**Kick-off: two-wheeled balancing robot on folding legs**

Our control-engineering courses need a small robot that balances on two wheels, one at the end of each leg, and that can raise, lower and tilt its body while driving. Students will write its control code, so it must behave predictably and survive their mistakes.

We will build about 50 a year. It is a middle-priced product, and cost matters in every choice. We are a small teaching-robot workshop. There is no money for injection moulds, and one person assembles every robot with hand tools.

Targets:

- **Payload:** 100 g on top, up to 30 mm ahead of centre.
- **Mass:** at most 1.2 kg without payload.
- **Storage:** crouched, it fits a crate compartment of 260 × 230 × 150 mm (length, width, height).
- **Body travel:** at least 140 mm up and down, lowest to highest in under half a second.
- **Driving:** 1.5 m/s on a level floor, and a steady 10° ramp with payload.
- **Landing:** a hop that loads the two wheels together with four times the loaded weight.
- **Running time:** one hour of normal lessons per charge. The battery comes out without tools and is charged off the robot.
- **Control:** by radio from a phone. After a fall it must cut its own drives.
- **Place of use:** dry indoor floors.
- **Repair:** motors and bearings must be ordinary hobby-trade items that a teacher can replace with hand tools.

Please come back with a layout, the load cases behind it, and an honest list of what still has to be tested.

---

## What the legs must hold

I size at the brief's mass limit. Loaded, that is 1.3 kg, or 12.8 N: 6.4 N a leg standing, and 25.5 N a leg on landing at four times the weight. The 10° ramp needs 12.8 × sin 10° = 2.2 N at the floor, or 0.033 N m at each 60 mm wheel.

Students will also jam the legs, so I also check the structure with stalled hip drives.

## Folding 157 mm of leg into the crate

| Choice | Taken | Alternative | Why it loses |
|---|---|---|---|
| Leg | Five-bar loop, two servos in the body | Hip and knee in series | For 140 mm of travel from the same crouch it needs 93 mm links. The crouched knee stands 90 mm aside: 25.5 × 0.090 = 2.3 N m on one drive, beyond a 2 N m servo |
| Lower links | One each side of the wheel | Both inboard | The second link's pivot would take the place of the encoder at the shaft's end |
| Wheel drive | Gimbal motor, direct | Small gearmotor | One degree of gear lash is 0.5 mm at the tread at every torque reversal, just where balancing works |

The hips are 36 mm apart, the upper links 88 mm and the lower links 115 mm. With the upper links level, each knee is 18 + 88 = 106 mm from the centreline, and the wheel's centre is √(115² − 106²) = 45 mm below the hips. A 110 mm lower link would make that 29 mm and drive the 30 mm wheel radius into the front servo. With the upper links straight down the leg is 202 mm long.

Because the lower links straddle the wheel, the front servos sit 16 mm further outboard than the rear ones.

## Hip torque and speed

The leg lengthens by at most 140 mm per radian of both hips, at about 25° below level. Each hip then needs half the leg's load times 0.14 m:

- Standing: 6.4 / 2 × 0.14 = 0.45 N m, against 0.65 lasting.
- Landing: 25.5 / 2 × 0.14 = 1.8 N m, against 2 at stall.

This holds for equal hip angles. A standard 20 kg cm servo turns 375°/s unloaded, so 90° takes 0.24 s.

Four M3 screws on the horn's 14 mm circle drive each upper link: 2 / (4 × 0.007) = 71 N each. Their holes are drilled to 3.1 mm to limit lash.

Each servo's case lies against a ledge and a rib of the deck. The robot's weight therefore presses on plastic and does not hang on the lug screws.

## A loop that pulls 39 mm apart

The straddled wheel has a price. The axle's bearing in the outer link lies 38.7 mm outboard of the motor link's bar, so the two links' horizontal forces form a couple. In a crouch with both servos stalled against the floor, a link carries 2 / (0.088 × sin 22.8°) = 59 N, of which 54 N is horizontal: 54 × 0.0387 = 2.1 N m. If the motor link takes all of it, its 12.5 × 6 mm bar sees about 28 MPa. PETG yields near 45 MPa. A landing gives little more than half of that.

Near full stretch a stalled servo puts 145 N into a lower link. The aluminium pins and axle are sized for that.

Each knee has two F688 bearings, pressed into one reamed bore and clamped on an aluminium pin. At 0.8 N m the M4 screw gives about 0.8 / (0.2 × 0.004) = 1000 N. A third F688 in the outer link closes the loop on the wheel's axle.

A solid prow on the rear upper link stops the crouch one degree past the working range, before the tyre meets a link.

## Wheel, motor and encoder on one axis

The 42 mm motor sits mostly inside the hub. It gives 0.06 N m lasting, against 0.033 for the ramp. At 600 rpm the 60 mm wheel runs 10 × π × 0.06 = 1.9 m/s unloaded.

Screws clamped through plastic lose their preload. The seven M3 screws of each wheel therefore bear on aluminium sleeves that stand on metal, and each sleeve's flange nips a 3 mm plastic web by 0.02 mm.

A magnet in a turned cup faces the encoder chip across 1.25 mm.

## Making fifty a year

| Pieces | Material | Process | What it asks of the shape |
|---|---|---|---|
| Deck, cross bars | PETG | Filament printing | One flat face on the bed, the rest rising from it |
| Links, hubs, knee caps | PETG | Filament printing; seats reamed or spot-faced | Layers along the links; through bores for one reamer pass |
| Axles, knee pins, collars, spacers, sleeves, magnet cups | Aluminium 6061-T6 | Turning | Round steps; running faces in one chucking |
| Top plate | Acetal | Laser cutting | Flat, 2 mm |
| Battery pad | Foam | Laser cutting | Flat, 2 mm |
| Tyres | Natural rubber | Compression moulding | Plain ring; a simple two-part mould, parted at the tread's edge |
| Main and encoder boards | FR4 | Etched and populated | Slots for leads in the main board |

Injection moulds for the printed shapes are ruled out by the brief. Bought items include the servos and horns, gimbal motors, bearings, battery, connectors, posts, inserts and screws.

## Power, and leads that cross a moving knee

The 11.1 V, 1.8 Ah pack holds 20 Wh. All four servos at stall take 4 × 2.5 A × 6 V = 60 W and the wheel motors 22 W, which is 8 to 9 A with converter losses. The fuse is 10 A. Each leg's two servos have their own 5 A converter.

Two 2.6 mm cables run up each motor link, loop round the knee, and loop again under the rear servo. Printed bands 5 mm wide inside pinch the pair. The cables snap in through a skew slit, so a lead can be laid in with its plug already on.

## Building it, and getting back in

1. Melt the inserts into the deck and cross bars; fit the main board, cross bars and servos.
2. Press bearings and sleeves into the links and hubs; build motor, encoder and wheel onto each motor link.
3. Join each motor link to its rear upper link, screw the upper links to the horns and close each loop with the outer link.
4. Lay in the cables, plug them in, and fit posts and top plate.
5. Strap the battery under the deck and plug it in at the left edge.

A servo comes out downward once its leg is off, its lead is unplugged under the top plate and its four lug screws are out. The knee screws stay reachable with the robot assembled.

## Check against the brief

- **Payload, 100 g at 30 mm:** hip and wheel torque met; balance with it to be tested.
- **Mass, 1.2 kg:** to be weighed. The program's 1.0 kg is an estimate from a similar robot; printed solid, the pieces add up to about 1.2 kg, which leaves no margin, and the hip stops and stop button asked for below come on top.
- **Crate:** met. Crouched it is 236 × 203 × 135 mm over knees, axle screws and top screws.
- **Body travel, 140 mm:** met, 157 mm, or 152 mm with the hip stops asked for below.
- **Half a second:** 0.24 s unloaded; to be tested loaded.
- **1.5 m/s:** 1.9 m/s unloaded; to be tested.
- **Ramp:** met on torque, 0.033 of 0.06 N m.
- **Landing:** to be tested. With equal hip angles the hips need 1.8 of 2 N m; unequal angles, and shock on servo gears and motor bearings, are open.
- **One hour:** 20 Wh / 12 W = 1.7 h on an estimated average; to be tested.
- **Battery out by hand:** met, by a hook-and-loop strap and one plug.
- **Phone control and cut-out after a fall:** provided on the main board; to be tested.
- **Dry floors:** met. The motors are unsealed and the encoder boards uncovered, so it must stay indoors.
- **Repair:** met for the servos. A new wheel motor also needs a magnet cup glued into its shaft, and the bearings are pressed in and need a vice; both to be tested with a teacher.
- **50 a year, no injection moulds:** met.
- **Cost:** not costed.

Weak spots, of which I accept all but the two that name a change, not yet in the model that follows:

- The gimbal motor's own bearings and the servos' output bearings carry the loop's sideways couple, and neither is rated for it.
- If the wheel is held near full stretch while one servo of the leg pushes and the other pulls, the couple can reach 143 N × 0.0387 m = 5.5 N m. The motor link's bar yields at about 75 mm³ × 45 MPa = 3.4 N m. Students' code can do this, so before release each hip needs a stop at 80° below level: a stalled servo then puts 2 / (0.088 × sin 26.8°) = 50 N into a stretched leg's lower link, and the couple falls to 50 × 0.0387 = 1.9 N m.
- PETG creeps under the knee clamps and the hip washers, so those screws need drawing up again.
- The hips have no brake, so the body sinks when power goes.
- There is a power switch but no emergency stop. A 2 N m hip can crush a finger between folding links, so before release, and before any student works with the robot, a stop button on the top plate must cut all six drives; the crate leaves it 15 mm of height.

design.py (build123d, millimetres) builds the pieces and their assembly, and ends with product, the parts list, where each made piece names the folder of its shop programs. Its other words: bodies: what moves as one, the first standing still; joins: how the copies of a body hold; joints: a tree, each at 0 in the pose drawn; loops: pins that close a linkage; rolls: how it runs on the floor; cables: drawn only; order: each copy with the way it comes from, and how far; show: about six seconds of the product at work; along: threaded on before the wire is fixed; yearly: how many are made in a year; spec: the ratings, loads, sizes and flows of such a product; drives: what moves each axis; tools: tool points with their payload; balances: it walks, flies, swims or balances; tolerances: datums, sizes and fits that matter, by piece. Part 1 of 2:

FILE: design.py
"""A balancing robot on two five-bar legs with a wheel at the tip of each. x forward, y to its left, z up."""
import math

from build123d import *


RIGHT, LEFT = -1, 1
FRONT, REAR = 1, -1
SIDES, ENDS = (RIGHT, LEFT), (FRONT, REAR)
HIPS = [(side, end) for side in SIDES for end in ENDS]

# Five-bar leg
HIP_X = 18
UPPER_L, LOWER_L = 88, 115
HIP_ANGLE = 58  # upper links below level
HIP_RANGE = (0, 90)  # below level, of the servo's 120 degrees: the leg is 45 to 202 long, and any two hip angles in it go together
STOP_ANGLE = 22  # between a rear knee's links on its crouch stop, one degree of the hips past their range
WHEEL_D = 60
WHEEL_Z = WHEEL_D / 2
KNEE_X = HIP_X + UPPER_L * math.cos(math.radians(HIP_ANGLE))
KNEE_Z = WHEEL_Z + math.sqrt(LOWER_L**2 - KNEE_X**2)
HIP_Z = KNEE_Z + UPPER_L * math.sin(math.radians(HIP_ANGLE))
LOWER_ANGLE = math.degrees(math.acos(KNEE_X / LOWER_L))
WHEEL_ANGLE = 23

# Fasteners
M3_CLEAR, M3_BORE, M3_SCREW_L = 3.4, 6.2, 8
M3_INSERT_D, M3_INSERT_L = 4, 5
M3_CLOSE = 3.1  # drilled: the hip screws drive their link in shear
HIP_WASHER_D, HIP_WASHER_BORE, HIP_WASHER_T = 7, 3.2, 0.5  # ISO 7089 M3: 14 MPa on the link at 0.25 N m over the patch's drag
HUB_SCREW_L = 10
SLEEVE_HOLE, SLEEVE_SEAT_D, SLEEVE_WEB = 5, 7.2, 3  # reamed and spot-faced in hub and motor link
SLEEVE_D, SLEEVE_FLANGE_D, SLEEVE_FLANGE_T = SLEEVE_HOLE + 0.05, 7, 1  # pressed in
SLEEVE_SHANK = SLEEVE_WEB - 0.02  # the flange nips the web at 13 MPa; the rest of the screw's 1000 N at 0.6 N m passes metal to metal
SLEEVE_L, SLEEVE_TAPER = SLEEVE_SHANK + SLEEVE_FLANGE_T, 0.15
NIP_R = (SLEEVE_D + SLEEVE_FLANGE_D) / 4  # the middle of the ring on which the flange bears
M4_SCREW_L = 8  # over the patch's drag, 1.2 N m on an axle and 0.8 N m on a knee, whose 1000 N put 9 MPa on the upper link
M4_TAP_DRILL, M4_THREAD_L, M4_DRILL_L = 3.3, 9, 10.5
WASHER_D, WASHER_BORE, WASHER_T = 12, 4.3, 1  # ISO 7093 M4: it covers the face of an inner ring
LUG_PILOT, LUG_PILOT_L, ENCODER_PILOT = 3.1, 11.5, 1.9  # for tapping screws 3.9, which fill the servos' lug holes, and 2.2
LEAD_IN, EDGE = 0.3, 0.5

# Flanged ball bearing F688-2RS
BEARING_BORE, BEARING_D, BEARING_W, INNER_RING_D, SEAL_D = 8, 16, 5, 10.6, 13.6
RING_FLANGE_D, RING_FLANGE_T = 18, 1.1
SEAT_D = BEARING_D - 0.1  # a through bore, reamed 5/8 inch + 0.025; the bearings are pressed in
RECESS_D, RECESS_L = 18.5, 1.25  # for a knee's second flange, 0.15 deeper than this, so that the screw never clamps through the balls
JOURNAL_D, LAND_D = BEARING_BORE - 0.01, 10.5  # a land touches an inner ring only

# Standard servo: z from the underside of its lugs, x from its output toward its long end
SERVO_L, SERVO_W, SERVO_OVER_LUGS, SERVO_SHORT = 40.3, 20, 53.6, 10
SERVO_BASE, SERVO_TOP, SERVO_BOSS, LUG_T = -26.6, 10, 12, 2.5
SERVO_MID = SERVO_L / 2 - SERVO_SHORT
LUG_PITCH, LUG_SPREAD, LUG_HOLE = 48.5, 10, 4.2
LUG_XS = (SERVO_MID - LUG_PITCH / 2, SERVO_MID + LUG_PITCH / 2)
LUG_HOLES = [(x, y * LUG_SPREAD / 2) for x in LUG_XS for y in (-1, 1)]
GROMMET_L, GROMMET_Z = 2.5, SERVO_BASE + 4
SPLINE_D, SPLINE_ROOT, SPLINE_TEETH, SPLINE_TOP = 5.9, 5.4, 25, 15.5  # 25T servo spline
HORN_D, HORN_T, HORN_TOP, HORN_CIRCLE = 20, 3, 17, 14  # 25T disc horn
SERVO_PLAY = 0.3
LUG_Y = {FRONT: 63, REAR: 47}  # the rear servos stand further in, so that the wheel runs between the lower links

# Links
UPPER_T, HORN_POCKET = 6.5, 2
UPPER_Z = HORN_TOP - HORN_POCKET
HIP_BOSS_D, KNEE_BOSS_D, AXLE_BOSS_D = 24, 24, 22
UPPER_W = (15, 13)  # at the hip, at the knee
LOWER_W, LOWER_T = 12.5, 6
BLEND_R = 14
KNEE_BOSS_L, COLLAR_T = 11.5, 1
KNEE_STACK = KNEE_BOSS_L + RING_FLANGE_T  # two bearings and their spacer
SPACER_L = KNEE_STACK - 2 * BEARING_W
KNEE_Y = {FRONT: LUG_Y[FRONT] + UPPER_Z + UPPER_T, REAR: LUG_Y[REAR] + UPPER_Z}  # the upper links' joint faces
OUTER_Y = KNEE_Y[FRONT] + COLLAR_T + KNEE_BOSS_L
MOTOR_Y = KNEE_Y[REAR] - COLLAR_T - RING_FLANGE_T
CLAMP_GAP = 0.5  # a journal ends short of its bearing's face
KNEE_SEAT_D, COLLAR_SINK, CAP_T = 16, 1, 1  # seats in both faces of an upper link
PIN_HEAD_D, PIN_HEAD_T = KNEE_SEAT_D - 0.2, 1.5  # collar and cap have this diameter too
COLLAR_L, COLLAR_LAND = COLLAR_SINK + COLLAR_T, 0.5
KNEE_WEB = UPPER_T - COLLAR_SINK - PIN_HEAD_T - CAP_T  # what head and collar clamp
HEAD_Z = -COLLAR_SINK - KNEE_WEB  # the head's seat, from the joint face
PIN_L = COLLAR_T + KNEE_STACK - CLAMP_GAP  # from the joint face
ROOT_HOLE = 9  # reamed
ROOT_D, ROOT_L = ROOT_HOLE + 0.05, KNEE_WEB - 0.3  # the knee pin's knurled root ends short of the collar
SPACER_BORE, SPACER_RIM_D, SPACER_LAND = 8.1, SEAT_D - 0.5, 0.5
STOP_FROM, STOP_TO, STOP_W, STOP_H = 20, 38, 12, 7  # from the knee
BAND_L, BAND_H, BAND_WALL, TUNNEL_W, TUNNEL_H = 13, 4.2, 2, 5, 1.9  # bands that pinch the two cables of the harness
BAND_SLIT, BAND_SKEW = 2.2, 6
LOWER_BANDS = (43, 88)
UPPER_BAND = 30
ENCODER_SEAT_W, ENCODER_SEAT_H = 6, 2  # it leaves 1.25 between magnet and AS5600

# Gimbal motor PM3510: z from its base
MOTOR_D, MOTOR_L, MOTOR_BASE_T, MOTOR_PILOT_D = 42, 22, 5, 12
MOTOR_CIRCLE, ROTOR_CIRCLE, MOTOR_THREAD_L = 25, 19, 4.6
STATOR_D, STATOR_L, STATOR_Z, STATOR_TEETH, POLES = 35, 9, 6.5, 12, 14
SHAFT_D, SHAFT_BORE, SHAFT_OUT, SPIGOT_D, SPIGOT_L = 6, 4, 1.5, 6, 1.5  # a hollow shaft
MOTOR_SCREW_ANGLE = 90
MAGNET_D, MAGNET_T = 6, 2.5
CUP_D, CUP_BORE, CUP_FLOOR, CUP_L, STEM_D, STEM_L = 8, MAGNET_D + 0.1, 1, 3, SHAFT_BORE - 0.1, 5  # magnet and stem slip in with a bond line of 0.05

# Wheel
HUB_W, HUB_BORE, HUB_FLOOR = 22, 45, 5
HUB_PILOT = 10  # reamed
RIM_D, FLANGE_D, FLANGE_W = 54, 57, 3
TYRE_W, TYRE_STRETCH, TYRE_R = HUB_W - 2 * FLANGE_W, 0.4, 1  # the stretch seats the tyre, its bond carries the torque
WINDOW_R, WINDOW_ANGLE, WINDOW_CORNER = (13, 21.5), 46, 3
AXLE_FLANGE_D, AXLE_FLANGE_T, AXLE_POST_D = 25, 2, HUB_PILOT - 0.1
ROTOR_Y = MOTOR_Y + MOTOR_L
HUB_Y = ROTOR_Y + AXLE_FLANGE_T + HUB_FLOOR  # its outboard face
AXLE_Y = OUTER_Y + RING_FLANGE_T  # the outboard face of its bearing
AXLE_POST_L = AXLE_Y - BEARING_W - ROTOR_Y
AXLE_L = AXLE_POST_L + BEARING_W - CLAMP_GAP
AXLE_SPIGOT_D, AXLE_HOLE = SPIGOT_D - 0.03, 3.3

# Body: heights from the hip axes
DECK_L, DECK_W, DECK_T, DECK_RISE, CORNER_R = 120, 152, 3, 24, 1.5
DECK_Z = HIP_Z + DECK_RISE + DECK_T  # its top face
HANGER_W, HANGER_T, HANGER_DROP, HANGER_FLARE, HANGER_INSET = 16, 3, 11, 5, 4
BAR_T, BAR_H, BAR_DROP, BLOCK_W = 3, 23, 12, 14
BAR_X, BAR_WINDOW = DECK_L / 2 - HANGER_T, (15, 7)
COLUMN_X = HIP_X - SERVO_SHORT - SERVO_PLAY
LEDGE_L, LEDGE_W, RIB_T, RIB_PLAY = 3.5, 9, 3, 0.15  # the seats that a servo's upper side lies against
BUFFER_W, BUFFER_Z = 32, (4, 16)  # the cross bars' faces at the battery's ends
OPENING_L, OPENING_Y = 15, (17, LUG_Y[REAR] - BLOCK_W)  # for the strap and the leads
TIE_W, TIE_T, TIE_Z, TIE_WEB = 2.5, 1, 15, 2
BOSS_D, BOSS_H = 9, 4
POST_H, POST_AF, POST_STUD = 30, 5.5, 6
POSTS = [(x, y) for x in (-49, 49) for y in (-66, 66)] + [(-7, 66)]
TOP_T = 2
RESET_AT, RESET_HOLE = (-18, -18), 2.5
BATTERY_L, BATTERY_W, BATTERY_H = 96, 34, 22
PAD_L, PAD_W, PAD_T, PAD_R = 88, 30, 2, 3
STRAP_W, STRAP_T, STRAP_LAP = 12, 1.2, 18  # its ends overlap under the pack and this far up each side
CRADLE_FROM, CRADLE_TO, CRADLE_H, CRADLE_T = 9, {FRONT: 34, REAR: 48}, {FRONT: 14, REAR: 24}, 2

# Boards
PCB_T = 1.6
BOARD_L, BOARD_W, BOARD_R, BOARD_GAP, BOARD_HOLE = 100, 120, 3, 3, 3.2
BOARD_Z = DECK_Z + BOARD_GAP
BOARD_SCREWS = [(45, -55), (-20, -55), (45, -25), (-45, 25), (36, 55), (-20, 55)]
BOARD_SLOT, BOARD_SLOT_Y, BOARD_SLOT_R = (14, 12), 26, 2
SERVO_SOCKETS = [(13.5 + 2 * end, side * BOARD_SLOT_Y, 90) for side, end in HIPS]  # x, y, angle of the row of pins
MOTOR_SOCKETS = [(-13, side * 39, 0) for side in SIDES]
ENCODER_SOCKETS = [(1, side * 39, 0) for side in SIDES]
XT60_W, XT60_H, XT60_L, XT60_GRIP, XT60_SHEATH = 15.6, 8.2, 16.4, 8, 8
BATTERY_SOCKET = (22, BOARD_W / 2 - XT60_L, 180)  # its mouth at the board's edge, with a finger's room to each post
BALANCE_AT, BALANCE_PLUG, BALANCE_PINS = (26, -28, 4), (7.75, 12.3, 4.1), (4, 2.5, 0.95)  # JST XHP-4
SERVO_PINS, MOTOR_PINS, ENCODER_PINS, BATTERY_PINS = (3, 2.54, 1), (3, 2.5, 0.95), (4, 2, 0.75), (2, 7.2, 2.7)  # count, pitch, hole
SERVO_PLUG_TOP, MOTOR_PLUG_TOP, ENCODER_PLUG_TOP = 16.5, 9.8, 8
KEY_W, KEYWAY_W = 0.8, 1.5  # a JST housing's keys, and their slots in its header
PLUG_GRIP = 0.02  # a side, for the contacts' friction
ENCODER_X, ENCODER_W, ENCODER_SCREW_X, ENCODER_HOLE = (-13, 20), 14, 9.5, 2.4
SENSOR_SOCKET_X, SENSOR_PLUG_END = 16.5, 4.6

# Wires
CABLE_D, PHASE_D, SIGNAL_D, SERVO_LEAD_D, POWER_D, WIRE_GAP = 2.6, 1, 0.7, 1.3, 2.6, 0.1
HARNESS_X, SERVO_LANE_X = -COLUMN_X / 2, 1  # where they rise through deck and board
JACKET_END = (OPENING_Y[1] - 4, BOARD_Z + 8)  # y, z: the harness's cores part above the board
JACKET_START, WRAP_X, WRAP_GAP = 34, 27, 1.8  # along the motor link: where the phases' jacket begins, and where its cores pass the edge
LOOP_DROP = 30  # the harness's slack under a rear servo

ON_BASE = (Align.CENTER, Align.CENTER, Align.MIN)
UNDER_TOP = (Align.CENTER, Align.CENTER, Align.MAX)


def turned(outline):
    """Revolves an outline of (radius, z) about z, in the part that is being built."""
    with BuildSketch(Plane.XZ) as section:
        Polygon(*outline, align=None)
    return revolve(section.sketch, Axis.Z)


def slab(x0, x1, y0, y1, z0, z1, mode=Mode.ADD):
    """A box between its limits, in the part that is being built."""
    corner = Pos((x0 + x1) / 2, (y0 + y1) / 2, (z0 + z1) / 2)
    add(corner * Box(abs(x1 - x0), abs(y1 - y0), abs(z1 - z0), mode=Mode.PRIVATE), mode=mode)


def rim(part, z, radius):
    """The round edges of that radius at height z."""
    return [e for e in part.edges().filter_by(GeomType.CIRCLE) if abs(e.radius - radius) < 1e-4 and abs(e.arc_center.Z - z) < 1e-4]


def row(pins):
    count, pitch, _ = pins
    return [((k - (count - 1) / 2) * pitch, 0) for k in range(count)]


def on_board(socket):
    x, y, angle = socket
    return Pos(x, y) * Rot(0, 0, angle)


# ---------------------------------------------------------------- links


def link_outline(length, first_d, second_d, widths):
    """Two round ends and the bar between them, blended."""
    with BuildSketch() as outline:
        Circle(first_d / 2)
        with Locations((length, 0)):
            Circle(second_d / 2)
        Polygon((0, -widths[0] / 2), (length, -widths[1] / 2), (length, widths[1] / 2), (0, widths[0] / 2), align=None)
        fillet([v for v in outline.vertices() if abs(v.Y) > 1], BLEND_R)
    return outline.sketch


def band(x, z, way):
    """A bridge on a link's inboard face that grips the harness. Its cables snap in through a skew slit, which a straight cable can't leave."""
    w, gable = TUNNEL_W / 2, (TUNNEL_W - BAND_SLIT) / 2
    with BuildPart(mode=Mode.PRIVATE) as bridge:
        with BuildSketch(Plane.YZ):
            Rectangle(TUNNEL_W + 2 * BAND_WALL, BAND_H, align=(Align.CENTER, Align.MIN))
            Polygon((-w, 0), (w, 0), (w, TUNNEL_H), (w - gable, TUNNEL_H + gable), (gable - w, TUNNEL_H + gable), (-w, TUNNEL_H), align=None, mode=Mode.SUBTRACT)
        extrude(amount=BAND_L / 2, both=True)
        chamfer(bridge.edges().filter_by(Axis.X).group_by(Axis.Z)[-1], EDGE)
        Box(2 * BAND_L, BAND_SLIT, BAND_H, rotation=(0, 0, BAND_SKEW), align=ON_BASE, mode=Mode.SUBTRACT)
    return Pos(x, 0, z) * Rot(90 - way * 90, 0, 0) * bridge.part


def crouch_stop():
    """A solid prow on the rear upper link's inboard face. The motor link's edge lands flat on one flank, before the tyre meets a link."""
    a, w = math.radians(STOP_ANGLE), STOP_W / 2
    nose, shoulder = (STOP_FROM * math.sin(a) - LOWER_W / 2) / math.cos(a), (w * math.cos(a) + LOWER_W / 2) / math.sin(a)
    flank = [(UPPER_L - STOP_TO, w), (UPPER_L - shoulder, w), (UPPER_L - STOP_FROM, nose)]
    with BuildPart(mode=Mode.PRIVATE) as stop:
        with BuildSketch():
            Polygon(*[(x, -y) for x, y in flank], *flank[::-1], align=None)
        extrude(amount=-STOP_H)
        chamfer(stop.edges().group_by(Axis.Z)[0].sort_by(Axis.X)[0], STOP_H / 2)  # the harness runs down here
    return stop.part


def knee_faces(end):
    """On an upper link's knee axis, z out of the link: the joint face, toward the lower link, and the back."""
    outboard, inboard = Pos(UPPER_L, 0, UPPER_T), Pos(UPPER_L, 0, 0) * Rot(180, 0, 0)
    return (outboard, inboard) if end == FRONT else (inboard, outboard)


def upper_link(end):
    """Origin on the hip axis at the inboard face, x toward the knee, z outboard."""
    with BuildPart() as link:
        extrude(link_outline(UPPER_L, HIP_BOSS_D, KNEE_BOSS_D, UPPER_W), UPPER_T)
        chamfer(link.edges().group_by(Axis.Z)[0] + link.edges().group_by(Axis.Z)[-1], EDGE)
        Cylinder(HORN_D / 2 + 0.1, HORN_POCKET, align=ON_BASE, mode=Mode.SUBTRACT)  # pilot on the horn
        chamfer(rim(link, 0, HORN_D / 2 + 0.1), LEAD_IN)
        Hole(M3_BORE / 2)
        with PolarLocations(HORN_CIRCLE / 2, 4):
            Hole(M3_CLOSE / 2)
        joint, back = knee_faces(end)
        with Locations(joint):
            Hole(KNEE_SEAT_D / 2, COLLAR_SINK)  # for the knee's collar
        with Locations(back):
            Hole(KNEE_SEAT_D / 2, CAP_T + PIN_HEAD_T)  # for the knee pin's head and its cap
        with Locations(joint * Pos(0, 0, HEAD_Z) * Rot(180, 0, 0)):
            CounterSinkHole(ROOT_HOLE / 2, ROOT_HOLE / 2 + LEAD_IN, KNEE_WEB, 90)
        if end == REAR:
            add([band(UPPER_BAND, 0, -1), crouch_stop()])
    return link.part


def make_front_upper_link():
    return upper_link(FRONT)


def make_rear_upper_link():
    return upper_link(REAR)


def lower_link(wheel_end_d):
    """Origin on the wheel's axis at the outboard face, x toward the knee, z inboard. One bore takes both F688 bearings of the knee."""
    with BuildPart(mode=Mode.PRIVATE) as link:
        extrude(link_outline(LOWER_L, wheel_end_d, KNEE_BOSS_D, (LOWER_W, LOWER_W)), LOWER_T)
        chamfer(link.edges().group_by(Axis.Z)[0] + link.edges().group_by(Axis.Z)[-1], EDGE)
        with Locations((LOWER_L, 0, EDGE)):
            Cylinder(KNEE_BOSS_D / 2, KNEE_BOSS_L - EDGE, align=ON_BASE)
        chamfer(link.edges().group_by(Axis.Z)[-1], EDGE)
        with Locations((LOWER_L, 0, KNEE_BOSS_L)):
            Hole(RECESS_D / 2, RECESS_L)
        with Locations(Pos(LOWER_L, 0, 0) * Rot(180, 0, 0), Pos(LOWER_L, 0, KNEE_BOSS_L - RECESS_L)):
            CounterSinkHole(SEAT_D / 2, SEAT_D / 2 + LEAD_IN, KNEE_BOSS_L / 2, 90)
    return link.part


def make_outer_link():
    with BuildPart() as link:
        add(lower_link(AXLE_BOSS_D))
        with Locations(Rot(180, 0, 0)):
            CounterSinkHole(SEAT_D / 2, SEAT_D / 2 + LEAD_IN, LOWER_T, 90)  # F688 bearing of the wheel axle; the link is captive between its flange and the hub
    return link.part


def make_motor_link():
    with BuildPart() as link:
        add(lower_link(MOTOR_D))
        near, far = -ENCODER_SCREW_X - ENCODER_SEAT_W / 2, ENCODER_X[1]
        with BuildSketch(Plane.XY.offset(LOWER_T)):  # the encoder board's seat
            with Locations(((near + far) / 2, 0)):
                SlotOverall(far - near, ENCODER_SEAT_W)
        extrude(amount=ENCODER_SEAT_H)
        Hole(MOTOR_PILOT_D / 2 + 0.1)  # pilot on the motor's base, and room for the magnet cup and the encoder chip
        chamfer(rim(link, 0, MOTOR_PILOT_D / 2 + 0.1), LEAD_IN)
        with Locations((0, 0, LOWER_T)):
            with PolarLocations(MOTOR_CIRCLE / 2, 3, MOTOR_SCREW_ANGLE):
                CounterBoreHole(SLEEVE_HOLE / 2, SLEEVE_SEAT_D / 2, LOWER_T - SLEEVE_WEB)
            with Locations((-ENCODER_SCREW_X, 0), (ENCODER_SCREW_X, 0)):
                Hole(ENCODER_PILOT / 2)
        add([band(x, LOWER_T, 1) for x in LOWER_BANDS])
    return link.part


def make_knee_pin():
    """Journal for two F688 bearings; origin on the upper link's joint face. It goes in from the link's back, and the knee screw draws its head and the collar
    onto the link. The knurled root centres it and keeps it from turning with the screw."""
    with BuildPart() as pin:
        with Locations((0, 0, HEAD_Z)):
            Cylinder(PIN_HEAD_D / 2, PIN_HEAD_T, align=UNDER_TOP)
            Cylinder(ROOT_D / 2, ROOT_L, align=ON_BASE)
            Cylinder(JOURNAL_D / 2, PIN_L - HEAD_Z, align=ON_BASE)
        chamfer(rim(pin, PIN_L, JOURNAL_D / 2), EDGE)
        chamfer(rim(pin, HEAD_Z + ROOT_L, ROOT_D / 2) + rim(pin, HEAD_Z, PIN_HEAD_D / 2), LEAD_IN)
        with Locations((0, 0, PIN_L)):
            CounterBoreHole(M4_TAP_DRILL / 2, 4 / 2, M4_THREAD_L, M4_DRILL_L)  # M4
    return pin.part


def make_knee_collar():
    """Its flange stands on z = 0, in the upper link's joint face; its land bears on the first inner ring."""
    with BuildPart() as collar:
        Cylinder(PIN_HEAD_D / 2, COLLAR_L - COLLAR_LAND, align=ON_BASE)
        Cylinder(LAND_D / 2, COLLAR_L, align=ON_BASE)
        Hole(SPACER_BORE / 2)
    return collar.part


def make_knee_cap():
    """Glued on the knee pin's head, flush with the link, whose end is thus a plain disc."""
    with BuildPart() as cap:
        Cylinder(PIN_HEAD_D / 2, CAP_T, align=ON_BASE)
        chamfer(rim(cap, 0, PIN_HEAD_D / 2), LEAD_IN)
    return cap.part


def make_knee_spacer():
    """Its lands lie between the inner rings; its rim keeps it within 0.25 of the bore's axis until the pin comes."""
    with BuildPart() as spacer:
        Cylinder(LAND_D / 2, SPACER_L, align=ON_BASE)
        with Locations((0, 0, SPACER_LAND)):
            Cylinder(SPACER_RIM_D / 2, SPACER_L - 2 * SPACER_LAND, align=ON_BASE)
        Hole(SPACER_BORE / 2)
    return spacer.part


# ---------------------------------------------------------------- wheel


def make_hub():
    """Origin at the outboard face, z inboard."""
    step = (FLANGE_D - RIM_D) / 2
    with BuildPart() as hub:
        turned([(0, 0), (FLANGE_D / 2 - 1.5, 0), (FLANGE_D / 2, 1.5), (FLANGE_D / 2, FLANGE_W), (RIM_D / 2, FLANGE_W),
                (RIM_D / 2, HUB_W - FLANGE_W), (FLANGE_D / 2, HUB_W - FLANGE_W + step), (FLANGE_D / 2, HUB_W - EDGE),
                (FLANGE_D / 2 - EDGE, HUB_W), (HUB_BORE / 2 + EDGE, HUB_W), (HUB_BORE / 2, HUB_W - EDGE), (HUB_BORE / 2, HUB_FLOOR), (0, HUB_FLOOR)])
        Hole(HUB_PILOT / 2)  # pilot on the axle
        chamfer(rim(hub, HUB_FLOOR, HUB_PILOT / 2), EDGE)
        with Locations(Rot(180, 0, 0)):
            with PolarLocations(ROTOR_CIRCLE / 2, 4):
                CounterBoreHole(SLEEVE_HOLE / 2, SLEEVE_SEAT_D / 2, HUB_FLOOR - SLEEVE_WEB)
        half = WHEEL_D * math.tan(math.radians(WINDOW_ANGLE / 2))
        with BuildSketch(mode=Mode.PRIVATE) as window:
            Circle(WINDOW_R[1])
            Circle(WINDOW_R[0], mode=Mode.SUBTRACT)
            Polygon((0, 0), (WHEEL_D, -half), (WHEEL_D, half), align=None, mode=Mode.INTERSECT)
            fillet([v for v in window.vertices() if abs(v.Y) > 1], WINDOW_CORNER)
        with BuildSketch():
            with PolarLocations(0, 4, 45):
                add(window.sketch)
        extrude(amount=HUB_FLOOR, mode=Mode.SUBTRACT)
    return hub.part


def make_tyre():
    with BuildPart() as tyre:
        Cylinder(WHEEL_D / 2, TYRE_W, align=ON_BASE)
        fillet(tyre.edges().filter_by(GeomType.CIRCLE), TYRE_R)
        Hole((RIM_D - TYRE_STRETCH) / 2)
    return tyre.part


def make_wheel_axle():
    """Origin on the rotor's face. It carries the wheel's load to the F688 bearing in the outer link."""
    with BuildPart() as axle:
        Cylinder(AXLE_SPIGOT_D / 2, SPIGOT_L, align=UNDER_TOP)
        Cylinder(AXLE_FLANGE_D / 2, AXLE_FLANGE_T, align=ON_BASE)
        Cylinder(AXLE_POST_D / 2, AXLE_POST_L, align=ON_BASE)
        Cylinder(JOURNAL_D / 2, AXLE_L, align=ON_BASE)
        chamfer(rim(axle, AXLE_L, JOURNAL_D / 2) + rim(axle, -SPIGOT_L, AXLE_SPIGOT_D / 2), LEAD_IN)
        with Locations((0, 0, AXLE_L)):
            CounterBoreHole(M4_TAP_DRILL / 2, 4 / 2, M4_THREAD_L, M4_DRILL_L)  # M4
        with PolarLocations(ROTOR_CIRCLE / 2, 4):
            Hole(AXLE_HOLE / 2)
    return axle.part


def make_screw_sleeve():
    """Under each hub screw and stator screw. Its foot, z = 0, stands on the axle's flange or the motor's base, so that the screw clamps metal to metal;
    its shank keys the printed piece, and its flange holds it down."""
    bore, r, flange = M3_CLEAR / 2, SLEEVE_D / 2, SLEEVE_FLANGE_D / 2
    with BuildPart() as sleeve:
        turned([(bore, 0), (r - SLEEVE_TAPER, 0), (r, LEAD_IN), (r, SLEEVE_SHANK), (flange, SLEEVE_SHANK), (flange, SLEEVE_L), (bore, SLEEVE_L)])
    return sleeve.part


def make_magnet_cup():
    """Origin on the end of the motor's shaft, z inboard. Its stem slips into the hollow shaft, whose bore is wetted with epoxy, so that none reaches the bearing.
    The cup centres the magnet, which goes in last, and keeps its glue in."""
    with BuildPart() as cup:
        Cylinder(STEM_D / 2, STEM_L, align=UNDER_TOP)
        Cylinder(CUP_D / 2, CUP_L, align=ON_BASE)
        with Locations((0, 0, CUP_L)):
            Hole(CUP_BORE / 2, CUP_L - CUP_FLOOR)
        chamfer(rim(cup, -STEM_L, STEM_D / 2) + rim(cup, CUP_L, CUP_BORE / 2), LEAD_IN)
    return cup.part


# ---------------------------------------------------------------- body


def hanger_y(end):
    return LUG_Y[end] - HANGER_INSET


def make_deck():
    """Origin midway between the hip axes. Four hangers take the cross bars, two stepped columns the servos' inner lugs.
    Each servo lies against a ledge and a rib, which pass the robot's weight to it; the rib's other end keys the cross bar."""
    top = DECK_RISE + DECK_T
    with BuildPart() as deck:
        with BuildSketch(Plane.XY.offset(DECK_RISE)):
            RectangleRounded(DECK_L, DECK_W, CORNER_R)
            with Locations(*[(0, side * sum(OPENING_Y) / 2) for side in SIDES]):
                RectangleRounded(OPENING_L, OPENING_Y[1] - OPENING_Y[0], 1, mode=Mode.SUBTRACT)
        extrude(amount=DECK_T)

        w, r, foot = HANGER_W / 2, HANGER_FLARE, HANGER_W / 2 - HANGER_DROP
        for side, end in HIPS:
            y = side * hanger_y(end)
            with BuildSketch(Plane.YZ.offset(end * BAR_X)):
                with BuildLine():
                    RadiusArc((y - w - r, DECK_RISE), (y - w, DECK_RISE - r), r)
                    Line((y - w, DECK_RISE - r), (y - w, foot))
                    ThreePointArc((y - w, foot), (y, -HANGER_DROP), (y + w, foot))
                    Line((y + w, foot), (y + w, DECK_RISE - r))
                    RadiusArc((y + w, DECK_RISE - r), (y + w + r, DECK_RISE), r)
                    Line((y + w + r, DECK_RISE), (y - w - r, DECK_RISE))
                make_face()
                with Locations((y, 0)):
                    Circle(M3_CLEAR / 2, mode=Mode.SUBTRACT)
            extrude(amount=HANGER_T, dir=(end, 0, 0))
            with BuildSketch(Plane.YZ.offset(end * BAR_X)) as rib:
                with Locations((y, DECK_RISE)):
                    Rectangle(RIB_T, DECK_RISE - SERVO_W / 2, align=(Align.CENTER, Align.MAX))
                chamfer(rib.vertices().group_by(Axis.Y)[0], LEAD_IN)
            extrude(amount=BAR_X - (HIP_X + SERVO_L - SERVO_SHORT - LEDGE_L), dir=(-end, 0, 0))
            slab(end * COLUMN_X, end * (COLUMN_X + LEDGE_L), side * LUG_Y[end], side * (LUG_Y[end] - LEDGE_W), SERVO_W / 2, DECK_RISE)

        front, rear, x = LUG_Y[FRONT], LUG_Y[REAR], COLUMN_X
        section = [(-x, rear - BLOCK_W), (0, rear - BLOCK_W), (0, rear - 3), (x, rear + 2.5), (x, front), (0, front), (0, rear), (-x, rear)]
        for side in SIDES:
            with BuildSketch(Plane.XY.offset(-HANGER_DROP)):
                Polygon(*[(u, side * v) for u, v in section[::side]], align=None)
            extrude(amount=HANGER_DROP + DECK_RISE)
            with BuildSketch(Plane.XZ.offset(-side * front)):  # gusset over the rear lug
                Polygon((0, SERVO_W / 2), (0, DECK_RISE), (-x, DECK_RISE), (-x, SERVO_W / 2 + x), align=None)
            extrude(amount=front - rear, dir=(0, -side, 0))
            y, w = OPENING_Y[1] + TIE_WEB, TIE_W / 2 + 0.25
            slab(-x, 0, side * y, side * (y + TIE_T + 0.5), TIE_Z - w, TIE_Z + w, Mode.SUBTRACT)  # for the harness's tie
        for side, end in HIPS:
            with Locations(*[Pos(end * (HIP_X + LUG_XS[0]), side * LUG_Y[end], z * LUG_SPREAD / 2) * Rot(-side * 90, 0, 0) for z in (-1, 1)]):
                Hole(LUG_PILOT / 2, LUG_PILOT_L)

        for side, end in HIPS:  # the battery's cradle, whose rear walls also screen it from the servos
            with BuildSketch(Plane.YZ.offset(end * CRADLE_FROM)) as wall:
                with Locations((side * (BATTERY_W / 2 + 0.5 + CRADLE_T / 2), DECK_RISE)):
                    Rectangle(CRADLE_T, CRADLE_H[end], align=(Align.CENTER, Align.MAX))
                chamfer(wall.vertices().group_by(Axis.Y)[0], EDGE)
            extrude(amount=CRADLE_TO[end] - CRADLE_FROM, dir=(end, 0, 0))
        with Locations(*[(x, y, DECK_RISE) for x, y in POSTS + BOARD_SCREWS]):
            Cylinder(BOSS_D / 2, BOSS_H, align=UNDER_TOP)
        with Locations(*[(x, y, top) for x, y in POSTS + BOARD_SCREWS]):
            Hole(M3_INSERT_D / 2, DECK_T + BOSS_H)
    return deck.part


def cross_bar(end):
    """Origin on its outer face, level with the hips, x outward. Its blocks take the outer lugs of a left and a right servo; its buffer stops the battery."""
    back, top, (low, high) = HIP_X + SERVO_L - SERVO_SHORT + SERVO_PLAY - BAR_X, BAR_H - BAR_DROP, BUFFER_Z
    with BuildPart() as bar:
        slab(-BAR_T, 0, -LUG_Y[end], LUG_Y[end], -BAR_DROP, top)
        slab(back, 0, -LUG_Y[end], LUG_Y[end], top - BAR_T, top)  # flange
        with BuildSketch(Plane.XZ) as buffer:
            Polygon((-BAR_T, low), (-BAR_T, top), (-BAR_T - (high - top), high), (back, high), (back, low + 2), (back + 2, low), align=None)
        extrude(buffer.sketch, BUFFER_W / 2, both=True)
        for side in SIDES:
            slab(back, 0, side * LUG_Y[end], side * (LUG_Y[end] - BLOCK_W), -BAR_DROP, top)
            y, w = side * hanger_y(end), RIB_T / 2 + RIB_PLAY
            slab(back, 0, y - w, y + w, SERVO_W / 2, top, Mode.SUBTRACT)  # for the deck's rib
            with Locations(Pos(0, side * hanger_y(end), 0) * Rot(0, 90, 0)):
                Hole(M3_INSERT_D / 2, M3_INSERT_L + 1)
            with Locations(*[Pos(HIP_X + LUG_XS[1] - BAR_X, side * LUG_Y[end], z * LUG_SPREAD / 2) * Rot(-side * 90, 0, 0) for z in (-1, 1)]):
                Hole(LUG_PILOT / 2, LUG_PILOT_L)
        if end == FRONT:
            with BuildSketch(Plane.YZ):
                SlotOverall(*BAR_WINDOW)
            extrude(amount=-BAR_T, mode=Mode.SUBTRACT)
    return bar.part


def make_front_cross_bar():
    return cross_bar(FRONT)


def make_rear_cross_bar():
    return cross_bar(REAR)


def make_top_plate():
    with BuildPart() as plate:
        with BuildSketch():
            RectangleRounded(DECK_L, DECK_W, CORNER_R)
            with Locations(*POSTS):
                Circle(M3_CLEAR / 2, mode=Mode.SUBTRACT)
            with Locations(RESET_AT):
                Circle(RESET_HOLE / 2, mode=Mode.SUBTRACT)
        extrude(amount=TOP_T)
    return plate.part


def make_battery_pad():
    with BuildPart() as pad:
        with BuildSketch():
            RectangleRounded(PAD_L, PAD_W, PAD_R)
        extrude(amount=PAD_T)
    return pad.part


def make_main_board():
    sockets = [(SERVO_SOCKETS, SERVO_PINS), (MOTOR_SOCKETS, MOTOR_PINS), (ENCODER_SOCKETS, ENCODER_PINS), ([BATTERY_SOCKET], BATTERY_PINS)]
    with BuildPart() as board:
        with BuildSketch():
            RectangleRounded(BOARD_L, BOARD_W, BOARD_R)
            with Locations(*[(0, side * BOARD_SLOT_Y) for side in SIDES]):
                RectangleRounded(*BOARD_SLOT, BOARD_SLOT_R, mode=Mode.SUBTRACT)
            with Locations(*BOARD_SCREWS):
                Circle(BOARD_HOLE / 2, mode=Mode.SUBTRACT)
            for places, pins in sockets:
                with Locations(*map(on_board, places)), Locations(*row(pins)):
                    Circle(pins[2] / 2, mode=Mode.SUBTRACT)
        extrude(amount=PCB_T)
    return board.part


def make_encoder_board():
    """Origin under the AS5600, whose side faces the motor; x toward the knee."""
    with BuildPart() as board:
        with BuildSketch():
            with Locations((sum(ENCODER_X) / 2, 0)):
                RectangleRounded(ENCODER_X[1] - ENCODER_X[0], ENCODER_W, BOARD_SLOT_R)
            with Locations((-ENCODER_SCREW_X, 0), (ENCODER_SCREW_X, 0)):
                Circle(ENCODER_HOLE / 2, mode=Mode.SUBTRACT)
        extrude(amount=PCB_T)
    return board.part


# ---------------------------------------------------------------- bought units


def spline(play=0.0):
    count = 2 * SPLINE_TEETH
    radii = [(SPLINE_ROOT if k % 2 else SPLINE_D) / 2 + play for k in range(count)]
    with BuildSketch(mode=Mode.PRIVATE) as teeth:
        Polygon(*[(r * math.cos(math.tau * k / count), r * math.sin(math.tau * k / count)) for k, r in enumerate(radii)], align=None)
    return teeth.sketch


def make_servo_case():
    near, far = -SERVO_SHORT, SERVO_L - SERVO_SHORT
    with BuildPart() as case:
        with BuildSketch(Plane.XZ):
            Polygon((near, SERVO_BASE), (far, SERVO_BASE), (far, SERVO_TOP - 4.5), (far - 4, SERVO_TOP - 3.5), (far - 6, SERVO_TOP),
                    (near + 1.5, SERVO_TOP), (near, SERVO_TOP - 2), align=None)
        extrude(amount=SERVO_W / 2, both=True)
        fillet(case.edges().filter_by(Axis.Z), 1)
        for z in (SERVO_BASE + 3.5, -3):  # seams of the three case sections
            with BuildSketch(Plane.XY.offset(z)):
                with Locations((SERVO_MID, 0)):
                    Rectangle(SERVO_L + 1, SERVO_W + 1)
                    RectangleRounded(SERVO_L - 0.5, SERVO_W - 0.5, 0.8, mode=Mode.SUBTRACT)
            extrude(amount=0.4, mode=Mode.SUBTRACT)
        with BuildSketch():
            with Locations((SERVO_MID, 0)):
                RectangleRounded(SERVO_OVER_LUGS, SERVO_W - 2, 1.5)
            with Locations(*LUG_HOLES):
                Circle(LUG_HOLE / 2, mode=Mode.SUBTRACT)
            with Locations(*[(x + math.copysign(2, x), y) for x, y in LUG_HOLES]):
                Rectangle(4, 2, mode=Mode.SUBTRACT)
        extrude(amount=LUG_T)
        slab(LUG_XS[0] - 1, LUG_XS[1] + 1, -0.7, 0.7, LUG_T, LUG_T + 1.2)  # lug ribs
        with Locations((0, 0, SERVO_TOP)):
            Cone(7.5, 6, SERVO_BOSS - SERVO_TOP, align=ON_BASE)
        slab(near - GROMMET_L, near, -3, 3, GROMMET_Z - 1.8, GROMMET_Z + 1.8)
        with Locations((SERVO_MID, 0, SERVO_BASE)), GridLocations(SERVO_L - 5.5, SERVO_W - 5.5, 2, 2):
            Cylinder(1.8, 1, align=ON_BASE, mode=Mode.SUBTRACT)  # case screws: recess, head and cross
            Cone(1.2, 1.6, 1, align=ON_BASE)
            for size in ((1.8, 0.4), (0.4, 1.8)):
                Box(*size, 0.7, align=ON_BASE, mode=Mode.SUBTRACT)
        with Locations((0, 0, SERVO_BOSS)):
            Hole(SPLINE_D / 2 + 0.05, SERVO_BOSS - LUG_T)
    return case.part


def make_servo_output():
    with BuildPart() as output:
        with Locations((0, 0, LUG_T)):
            Cylinder(SPLINE_D / 2, SERVO_BOSS - LUG_T, align=ON_BASE)
        extrude(Pos(0, 0, SERVO_BOSS) * spline(), SPLINE_TOP - SERVO_BOSS)
        with Locations((0, 0, SPLINE_TOP)):
            Hole(3 / 2, M3_SCREW_L)
    return output.part


def make_servo_horn():
    neck = SERVO_BOSS + 0.5
    with BuildPart() as horn:
        with Locations((0, 0, HORN_TOP)):
            Cylinder(HORN_D / 2, HORN_T, align=UNDER_TOP)
            Cylinder(4.5, HORN_TOP - neck, align=UNDER_TOP)
        chamfer(horn.edges().group_by(Axis.Z)[-1], LEAD_IN)
        extrude(Pos(0, 0, neck) * spline(0.01), SPLINE_TOP - neck, mode=Mode.SUBTRACT)
        Hole(3.2 / 2)
        with PolarLocations(HORN_CIRCLE / 2, 4):
            Hole(3 / 2)
    return horn.part


def make_motor_stator():
    with BuildPart() as stator:
        Cylinder(MOTOR_D / 2, MOTOR_BASE_T, align=ON_BASE)
        with Locations((0, 0, -1)):
            Cylinder(MOTOR_PILOT_D / 2, STATOR_Z + STATOR_L + 1, align=ON_BASE)  # bearing tube
        with BuildSketch(Plane.XY.offset(STATOR_Z)):
            Circle(STATOR_D / 2)
            Circle(STATOR_D / 2 - 1.2, mode=Mode.SUBTRACT)
            with PolarLocations(STATOR_D / 2, STATOR_TEETH, 180 / STATOR_TEETH):
                Rectangle(4, 2, mode=Mode.SUBTRACT)
            with PolarLocations(13, STATOR_TEETH):
                Rectangle(8, 4.2)  # wound teeth
            Circle(9.5)
        extrude(amount=STATOR_L)
        Hole(SHAFT_D / 2 + 0.05)
        with PolarLocations(MOTOR_CIRCLE / 2, 3, -MOTOR_SCREW_ANGLE):
            Cylinder(3 / 2, MOTOR_THREAD_L, align=ON_BASE, mode=Mode.SUBTRACT)
    return stator.part


def make_motor_rotor():
    lip, roof, can = MOTOR_BASE_T + 0.5, STATOR_Z + STATOR_L + 1, MOTOR_D / 2 - 1.5
    with BuildPart() as rotor:
        turned([(0, -SHAFT_OUT), (SHAFT_D / 2, -SHAFT_OUT), (SHAFT_D / 2, roof - 1), (4, roof - 1), (4, roof), (can, roof), (can, lip),
                (MOTOR_D / 2, lip), (MOTOR_D / 2, MOTOR_L - 1), (MOTOR_D / 2 - 1, MOTOR_L), (0, MOTOR_L)])
        with BuildSketch(Plane.XY.offset(STATOR_Z)):
            with PolarLocations(STATOR_D / 2 + 1.4, POLES):
                Rectangle(2, 6)  # magnets
        extrude(amount=STATOR_L)
        Hole(SHAFT_BORE / 2)
        with Locations((0, 0, MOTOR_L)):
            Hole(SPIGOT_D / 2, SPIGOT_L + 0.5)
            with PolarLocations(ROTOR_CIRCLE / 2, 4):
                Hole(3 / 2, MOTOR_THREAD_L)
    return rotor.part


def ring(outside, bore, length, align=ON_BASE):
    with BuildPart() as part:
        Cylinder(outside / 2, length, align=align)
        if bore:
            Hole(bore / 2)
    return part.part


def make_bearing_outer_ring():
    """With its two rubber seals; the flange stands on z = 0."""
    r, flange, seal, inner = BEARING_D / 2, RING_FLANGE_D / 2, SEAL_D / 2, INNER_RING_D / 2 + 0.05
    with BuildPart() as outer:
        turned([(inner, 0.2), (seal, 0.2), (seal, 0), (flange, 0), (flange, RING_FLANGE_T), (r, RING_FLANGE_T), (r, BEARING_W - 0.2), (r - 0.2, BEARING_W),
                (seal, BEARING_W), (seal, BEARING_W - 0.2), (inner, BEARING_W - 0.2)])
    return outer.part


def make_bearing_inner_ring():
    with BuildPart() as inner:
        Cylinder(INNER_RING_D / 2, BEARING_W, align=ON_BASE)
        Hole(BEARING_BORE / 2)
        chamfer(rim(inner, 0, BEARING_BORE / 2) + rim(inner, BEARING_W, BEARING_BORE / 2), 0.2)
    return inner.part


def screw(d, length, head_d, head_h, key, point=False):
    """A domed head on z = 0 with a hexagon socket, or a cross recess on a tapping screw."""
    tip = 0.8 * d if point else 0.12 * d
    with BuildPart() as part:
        with BuildSketch(Plane.XZ):
            with BuildLine():
                Polyline((0.3 * head_d, head_h), (0, head_h), (0, -length), (0.1 * d if point else d / 2 - tip, -length), (d / 2, tip - length),
                         (d / 2, 0), (head_d / 2, 0), (head_d / 2, head_h * (0.5 if point else 0.2)))
                RadiusArc((head_d / 2, head_h * (0.5 if point else 0.2)), (0.3 * head_d, head_h), -head_d / 2)
            make_face()
        revolve(axis=Axis.Z)
        with BuildSketch(Plane.XY.offset(head_h)):
            if point:
                Rectangle(key, 0.6)
                Rectangle(0.6, key)
            else:
                RegularPolygon(key / 2, 6, major_radius=False)
        extrude(amount=-0.65 * head_h, mode=Mode.SUBTRACT)
    return part.part


def flanged_screw(length):
    """ISO 7380-2 M4: its flange reaches over the bore of an F688 bearing."""
    with BuildPart() as part:
        add(screw(4, length, 7.6, 2.2, 2.5))
        Cylinder(9.4 / 2, 0.6, align=ON_BASE)
    return part.part


def make_post():
    with BuildPart() as post:
        with BuildSketch():
            RegularPolygon(POST_AF / 2, 6, major_radius=False)
        extrude(amount=POST_H)
        Cylinder(3 / 2, POST_STUD, align=UNDER_TOP)
        with Locations((0, 0, POST_H)):
            Hole(3 / 2, M3_SCREW_L)
    return post.part


def make_battery():
    with BuildPart() as pack:
        Box(BATTERY_L, BATTERY_W, BATTERY_H, align=UNDER_TOP)
        fillet(pack.edges(), 2)
    return pack.part


def make_battery_strap():
    """Round the pack and the deck between its openings; origin at the deck's top face."""
    high = DECK_T + PAD_T + BATTERY_H
    with BuildPart() as strap:
        with BuildSketch(Plane.YZ):
            with Locations((0, -high / 2)):
                RectangleRounded(BATTERY_W + 2 * STRAP_T, high + 2 * STRAP_T, STRAP_T)
            with Locations((0, -high - 2 * STRAP_T)):
                RectangleRounded(BATTERY_W + 4 * STRAP_T, STRAP_LAP + 2 * STRAP_T, 2 * STRAP_T, align=(Align.CENTER, Align.MIN))
            Rectangle(BATTERY_W, high, align=(Align.CENTER, Align.MAX), mode=Mode.SUBTRACT)
        extrude(amount=STRAP_W / 2, both=True)
    return strap.part


def make_harness_tie():
    """Round a leg's two cables and the web of the deck's column. Origin on the column's inboard face, x outboard."""
    w = COLUMN_X / 2
    room = [(TIE_WEB, w), (0, w), (-CABLE_D, CABLE_D + 0.2), (-CABLE_D, -CABLE_D - 0.2), (0, -w), (TIE_WEB, -w)]
    with BuildPart() as tie:
        with BuildSketch():
            Polygon(*room, align=None)
            offset(amount=TIE_T)
            Polygon(*room, align=None, mode=Mode.SUBTRACT)
        extrude(amount=TIE_W / 2, both=True)
        slab(-CABLE_D - 3.5, -CABLE_D, -2.2, 2.2, -2.2, 2.2)  # head
    return tie.part


def socket(pins, length, y0, y1, height, wall):
    """A shrouded header that stands on the board's top face."""
    with BuildPart() as part:
        slab(-length / 2, length / 2, y0, y1, 0, height)
        slab(wall - length / 2, length / 2 - wall, y0 + wall, y1 - wall, 1.5, height, Mode.SUBTRACT)
        for x, _ in (row(pins)[0], row(pins)[-1]):
            slab(x - KEYWAY_W / 2, x + KEYWAY_W / 2, y1 - wall, y1, 2, height, Mode.SUBTRACT)
        with Locations(*row(pins)):
            Cylinder(pins[2] / 2 - 0.1, PCB_T + 1.4, align=UNDER_TOP)
    return part.part


def plug(pins, length, y0, y1, height, wall, top):
    """The housing that goes into such a header, with its two keys and a rib to pull it by."""
    with BuildPart() as part:
        slab(wall - length / 2 - PLUG_GRIP, length / 2 - wall + PLUG_GRIP, y0 + wall - PLUG_GRIP, y1 - wall + PLUG_GRIP, 1.5, top)
        slab(-length / 2, length / 2, y0 + wall, y1 - wall, top - 1, top)
        for x, _ in (row(pins)[0], row(pins)[-1]):
            slab(x - KEY_W / 2, x + KEY_W / 2, y1 - wall, y1, 2.5, top)
    return part.part


XH_SHROUD, PH_SHROUD = (9.9, -3.4, 2.35, 7, 0.8), (9.9, -2.8, 1.7, 6, 0.6)  # JST B3B-XH-A and B4B-PH-K


def make_servo_header():
    with BuildPart() as header:
        Box(SERVO_PINS[0] * SERVO_PINS[1], SERVO_PINS[1], 2.5, align=ON_BASE)
        with Locations((0, 0, -3)), Locations(*row(SERVO_PINS)):
            Cylinder(0.4, 11.5, align=ON_BASE)
    return header.part


def make_servo_plug():
    with BuildPart() as housing:
        slab(-4, 4, -1.35, 1.35, 2.5, SERVO_PLUG_TOP)
        chamfer(housing.edges().filter_by(Axis.Z).group_by(Axis.Y)[0], 0.6)
        with Locations(*row(SERVO_PINS)):
            Cylinder(0.4 - PLUG_GRIP, 9, align=ON_BASE, mode=Mode.SUBTRACT)
    return housing.part


def xt60_section(inset):
    with BuildSketch(mode=Mode.PRIVATE) as section:
        with Locations((0, XT60_H / 2)):
            Rectangle(XT60_W - 2 * inset, XT60_H - 2 * inset)
        chamfer(section.vertices().group_by(Axis.X)[-1], 2.6 - inset / 2)
    return Plane.XZ * section.sketch


def make_battery_socket():
    """XT60PW-M, origin between its solder pins; the mouth faces -y."""
    with BuildPart() as part:
        extrude(Pos(0, 1.9, 0) * xt60_section(0), XT60_L + 1.9, dir=(0, -1, 0))
        extrude(Pos(0, -XT60_L, 0) * xt60_section(0.9), XT60_GRIP, dir=(0, 1, 0), mode=Mode.SUBTRACT)
        with Locations(*row(BATTERY_PINS)):
            Cylinder(BATTERY_PINS[2] / 2 - 0.1, PCB_T + 1.4, align=UNDER_TOP)
    return part.part


def make_battery_plug():
    """XT60H-F, with the sheath over its solder cups."""
    with BuildPart() as part:
        extrude(Pos(0, -XT60_L, 0) * xt60_section(0.9 - PLUG_GRIP), XT60_GRIP, dir=(0, 1, 0))
        extrude(Pos(0, -XT60_L, 0) * xt60_section(0.1), XT60_GRIP, dir=(0, -1, 0))
        extrude(Pos(0, -XT60_L - XT60_GRIP, 0) * xt60_section(0.5), XT60_SHEATH, dir=(0, -1, 0))
    return part.part


def make_balance_plug():
    """Origin where its wires enter; the contacts face -x."""
    length, width, height = BALANCE_PLUG
    with BuildPart() as part:
        Box(length, width, height, align=(Align.MAX, Align.CENTER, Align.CENTER))
        for y in (1 - width / 2, width / 2 - 1):
            slab(-length + 1, 0, y - KEY_W / 2, y + KEY_W / 2, 0, height / 2 + 0.8)  # keys
    return part.part


def make_sensor_socket():
    """JST SM04B-SRSS under the encoder board; the mouth faces +x."""
    with BuildPart() as part:
        slab(-1.7, 2.6, -3, 3, -2.9, 0)
        slab(-0.6, 2.6, -2.5, 2.5, -2.5, -0.5, Mode.SUBTRACT)
    return part.part


def make_sensor_plug():
    with BuildPart() as part:
        slab(-0.6, 3.6, -2.5 - PLUG_GRIP, 2.5 + PLUG_GRIP, -2.5 - PLUG_GRIP, -0.5 + PLUG_GRIP)
        slab(3.6, SENSOR_PLUG_END, -3.5, 3.5, -2.9, -0.1)
    return part.part


# ---------------------------------------------------------------- places


def across(side, x, y, z, angle, outward=1):
    """A frame on an axis across the robot: its x at that angle above forward, its z outboard (or inboard, -1)."""
    a = math.radians(angle)
    return Plane((x, side * y, z), (math.cos(a), 0, math.sin(a)), (0, side * outward, 0)).location


def servo_at(side, end):
    return across(side, end * HIP_X, LUG_Y[end], HIP_Z, 90 - end * 90)


def hip_at(side, end):
    return across(side, end * HIP_X, LUG_Y[end], HIP_Z, -90 + end * (90 - HIP_ANGLE))


def upper_at(side, end):
    return hip_at(side, end) * Pos(0, 0, UPPER_Z)


def knee_at(side, end):
    """On the upper link's joint face, z toward the lower link."""
    return across(side, end * KNEE_X, KNEE_Y[end], KNEE_Z, 0, end)


def lower_at(side, end, outward=-1):
    return across(side, 0, OUTER_Y if end == FRONT else MOTOR_Y, WHEEL_Z, 90 - end * (90 - LOWER_ANGLE), outward)

def wheel_at(side, y, outward=1):
    return across(side, 0, y, WHEEL_Z, WHEEL_ANGLE, outward)


def encoder_at(side):
    return lower_at(side, REAR, 1) * Pos(0, 0, -LOWER_T - ENCODER_SEAT_H - PCB_T)


def bar_at(end):
    return Pos(end * BAR_X, 0, HIP_Z) * Rot(0, 0, 90 - end * 90)


def hanger_at(side, end):
    return Pos(end * BAR_X, side * hanger_y(end), HIP_Z) * Rot(0, end * 90, 0)


def socket_at(place):
    return Pos(0, 0, BOARD_Z + PCB_T) * on_board(place)


def circle(diameter, count, z, start=0):
    return [Rot(0, 0, start + k * 360 / count) * Pos(diameter / 2, 0, z) for k in range(count)]


KNEE_BEARINGS = [knee_at(*hip) * Pos(0, 0, COLLAR_T + k * KNEE_STACK) * Rot(k * 180, 0, 0) for hip in HIPS for k in (0, 1)]
AXLE_BEARINGS = [wheel_at(side, AXLE_Y, -1) for side in SIDES]
STATOR_SLEEVES = [lower_at(side, REAR) * place for side in SIDES for place in circle(MOTOR_CIRCLE, 3, 0, MOTOR_SCREW_ANGLE)]
HUB_SLEEVES = [wheel_at(side, ROTOR_Y) * place for side in SIDES for place in circle(ROTOR_CIRCLE, 4, AXLE_FLANGE_T)]

if __name__ == "__main__":
    front_upper, rear_upper, outer_link, motor_link = make_front_upper_link(), make_rear_upper_link(), make_outer_link(), make_motor_link()
    knee_pin, spacer, hub, tyre, axle, cup = make_knee_pin(), make_knee_spacer(), make_hub(), make_tyre(), make_wheel_axle(), make_magnet_cup()
    collar, cap, sleeve, hub_screw = make_knee_collar(), make_knee_cap(), make_screw_sleeve(), screw(3, HUB_SCREW_L, 5.7, 1.65, 2)
    servo_case, servo_output, horn = make_servo_case(), make_servo_output(), make_servo_horn()
    stator, rotor, magnet, encoder = make_motor_stator(), make_motor_rotor(), ring(MAGNET_D, 0, MAGNET_T), make_encoder_board()
    outer_ring, inner_ring = make_bearing_outer_ring(), make_bearing_inner_ring()
    m3_screw, m4_screw, tie = screw(3, M3_SCREW_L, 5.7, 1.65, 2), flanged_screw(M4_SCREW_L), make_harness_tie()
    lug_screw, encoder_screw = screw(3.9, 13, 7.4, 3.2, 4.2, True), screw(2.2, 6.5, 4.2, 1.8, 2, True)
    m3_insert, hip_washer = ring(M3_INSERT_D, 3, M3_INSERT_L, UNDER_TOP), ring(HIP_WASHER_D, HIP_WASHER_BORE, HIP_WASHER_T)
    washer, board_spacer, post = ring(WASHER_D, WASHER_BORE, WASHER_T), ring(6, 3.2, BOARD_GAP), make_post()
    servo_header, servo_plug, sensor_socket, sensor_plug = make_servo_header(), make_servo_plug(), make_sensor_socket(), make_sensor_plug()
    motor_socket, motor_plug = socket(MOTOR_PINS, *XH_SHROUD), plug(MOTOR_PINS, *XH_SHROUD, MOTOR_PLUG_TOP)
    encoder_socket, encoder_plug = socket(ENCODER_PINS, *PH_SHROUD), plug(ENCODER_PINS, *PH_SHROUD, ENCODER_PLUG_TOP)

    assembly = Compound(children=[
        Pos(0, 0, HIP_Z) * make_deck(),  # Deck-1
        bar_at(FRONT) * make_front_cross_bar(),  # Front cross bar-1
        bar_at(REAR) * make_rear_cross_bar(),  # Rear cross bar-1
        *[Pos(x, y, DECK_Z) * m3_insert for x, y in POSTS + BOARD_SCREWS],  # Deck insert
        *[hanger_at(*hip) * m3_insert for hip in HIPS],  # Bar insert
        *[hanger_at(*hip) * Pos(0, 0, HANGER_T) * m3_screw for hip in HIPS],  # Hanger screw, nylon patch
        *[Pos(x, y, DECK_Z) * post for x, y in POSTS],  # Post
        Pos(0, 0, DECK_Z + POST_H) * make_top_plate(),  # Top plate-1
        *[Pos(x, y, DECK_Z + POST_H + TOP_T) * m3_screw for x, y in POSTS],  # Top screw
        Pos(0, 0, DECK_Z - DECK_T - PAD_T) * make_battery_pad(),  # Battery pad-1
        Pos(0, 0, DECK_Z - DECK_T - PAD_T) * make_battery(),  # Battery-1
        Pos(0, 0, DECK_Z) * make_battery_strap(),  # Battery strap-1
        Pos(0, 0, HIP_Z) * Pos(BALANCE_AT) * make_balance_plug(),  # Balance plug-1
        *[Pos(HARNESS_X, side * OPENING_Y[1], HIP_Z + TIE_Z) * Rot(0, 0, side * 90) * tie for side in SIDES],  # Harness tie
        *[Pos(x, y, DECK_Z) * board_spacer for x, y in BOARD_SCREWS],  # Board spacer
        Pos(0, 0, BOARD_Z) * make_main_board(),  # Main board-1
        *[Pos(x, y, BOARD_Z + PCB_T) * m3_screw for x, y in BOARD_SCREWS],  # Board screw
        socket_at(BATTERY_SOCKET) * make_battery_socket(),  # Battery socket-1
        socket_at(BATTERY_SOCKET) * make_battery_plug(),  # Battery plug-1
        *[socket_at(place) * servo_header for place in SERVO_SOCKETS],  # Servo header
        *[socket_at(place) * servo_plug for place in SERVO_SOCKETS],  # Servo plug
        *[socket_at(place) * motor_socket for place in MOTOR_SOCKETS],  # Phase socket
        *[socket_at(place) * motor_plug for place in MOTOR_SOCKETS],  # Phase plug
        *[socket_at(place) * encoder_socket for place in ENCODER_SOCKETS],  # Signal socket
        *[socket_at(place) * encoder_plug for place in ENCODER_SOCKETS],  # Signal plug
        *[servo_at(*hip) * servo_case for hip in HIPS],  # Servo case
        *[servo_at(*hip) * Pos(x, y, LUG_T) * lug_screw for hip in HIPS for x, y in LUG_HOLES],  # Lug screw
        *[hip_at(*hip) * servo_output for hip in HIPS],  # Servo output
        *[hip_at(*hip) * horn for hip in HIPS],  # Horn
        *[hip_at(*hip) * Pos(0, 0, HORN_TOP) * m3_screw for hip in HIPS],  # Horn screw, nylon patch
        *[upper_at(side, FRONT) * front_upper for side in SIDES],  # Front upper link
        *[upper_at(side, REAR) * rear_upper for side in SIDES],  # Rear upper link
        *[upper_at(*hip) * place * hip_washer for hip in HIPS for place in circle(HORN_CIRCLE, 4, UPPER_T)],  # Hip washer
        *[upper_at(*hip) * place * m3_screw for hip in HIPS for place in circle(HORN_CIRCLE, 4, UPPER_T + HIP_WASHER_T)],  # Hip screw, nylon patch
        *[knee_at(*hip) * knee_pin for hip in HIPS],  # Knee pin
        *[knee_at(*hip) * Pos(0, 0, HEAD_Z - PIN_HEAD_T) * Rot(180, 0, 0) * cap for hip in HIPS],  # Knee cap
        *[knee_at(*hip) * Pos(0, 0, -COLLAR_SINK) * collar for hip in HIPS],  # Knee collar
        *[knee_at(*hip) * Pos(0, 0, COLLAR_T + BEARING_W) * spacer for hip in HIPS],  # Knee spacer
        *[place * inner_ring for place in KNEE_BEARINGS + AXLE_BEARINGS],  # Bearing inner ring
        *[place * outer_ring for place in KNEE_BEARINGS + AXLE_BEARINGS],  # Bearing outer ring
        *[knee_at(*hip) * Pos(0, 0, COLLAR_T + KNEE_STACK) * washer for hip in HIPS],  # Knee washer
        *[knee_at(*hip) * Pos(0, 0, COLLAR_T + KNEE_STACK + WASHER_T) * m4_screw for hip in HIPS],  # Knee screw, nylon patch
        *[lower_at(side, FRONT) * outer_link for side in SIDES],  # Outer link
        *[lower_at(side, REAR) * motor_link for side in SIDES],  # Motor link
        *[lower_at(side, REAR, 1) * stator for side in SIDES],  # Wheel motor stator
        *[place * sleeve for place in STATOR_SLEEVES + HUB_SLEEVES],  # Screw sleeve
        *[place * Pos(0, 0, SLEEVE_L) * m3_screw for place in STATOR_SLEEVES],  # Stator screw, nylon patch
        *[encoder_at(side) * encoder for side in SIDES],  # Encoder board
        *[encoder_at(side) * Pos(SENSOR_SOCKET_X, 0, 0) * sensor_socket for side in SIDES],  # Sensor socket
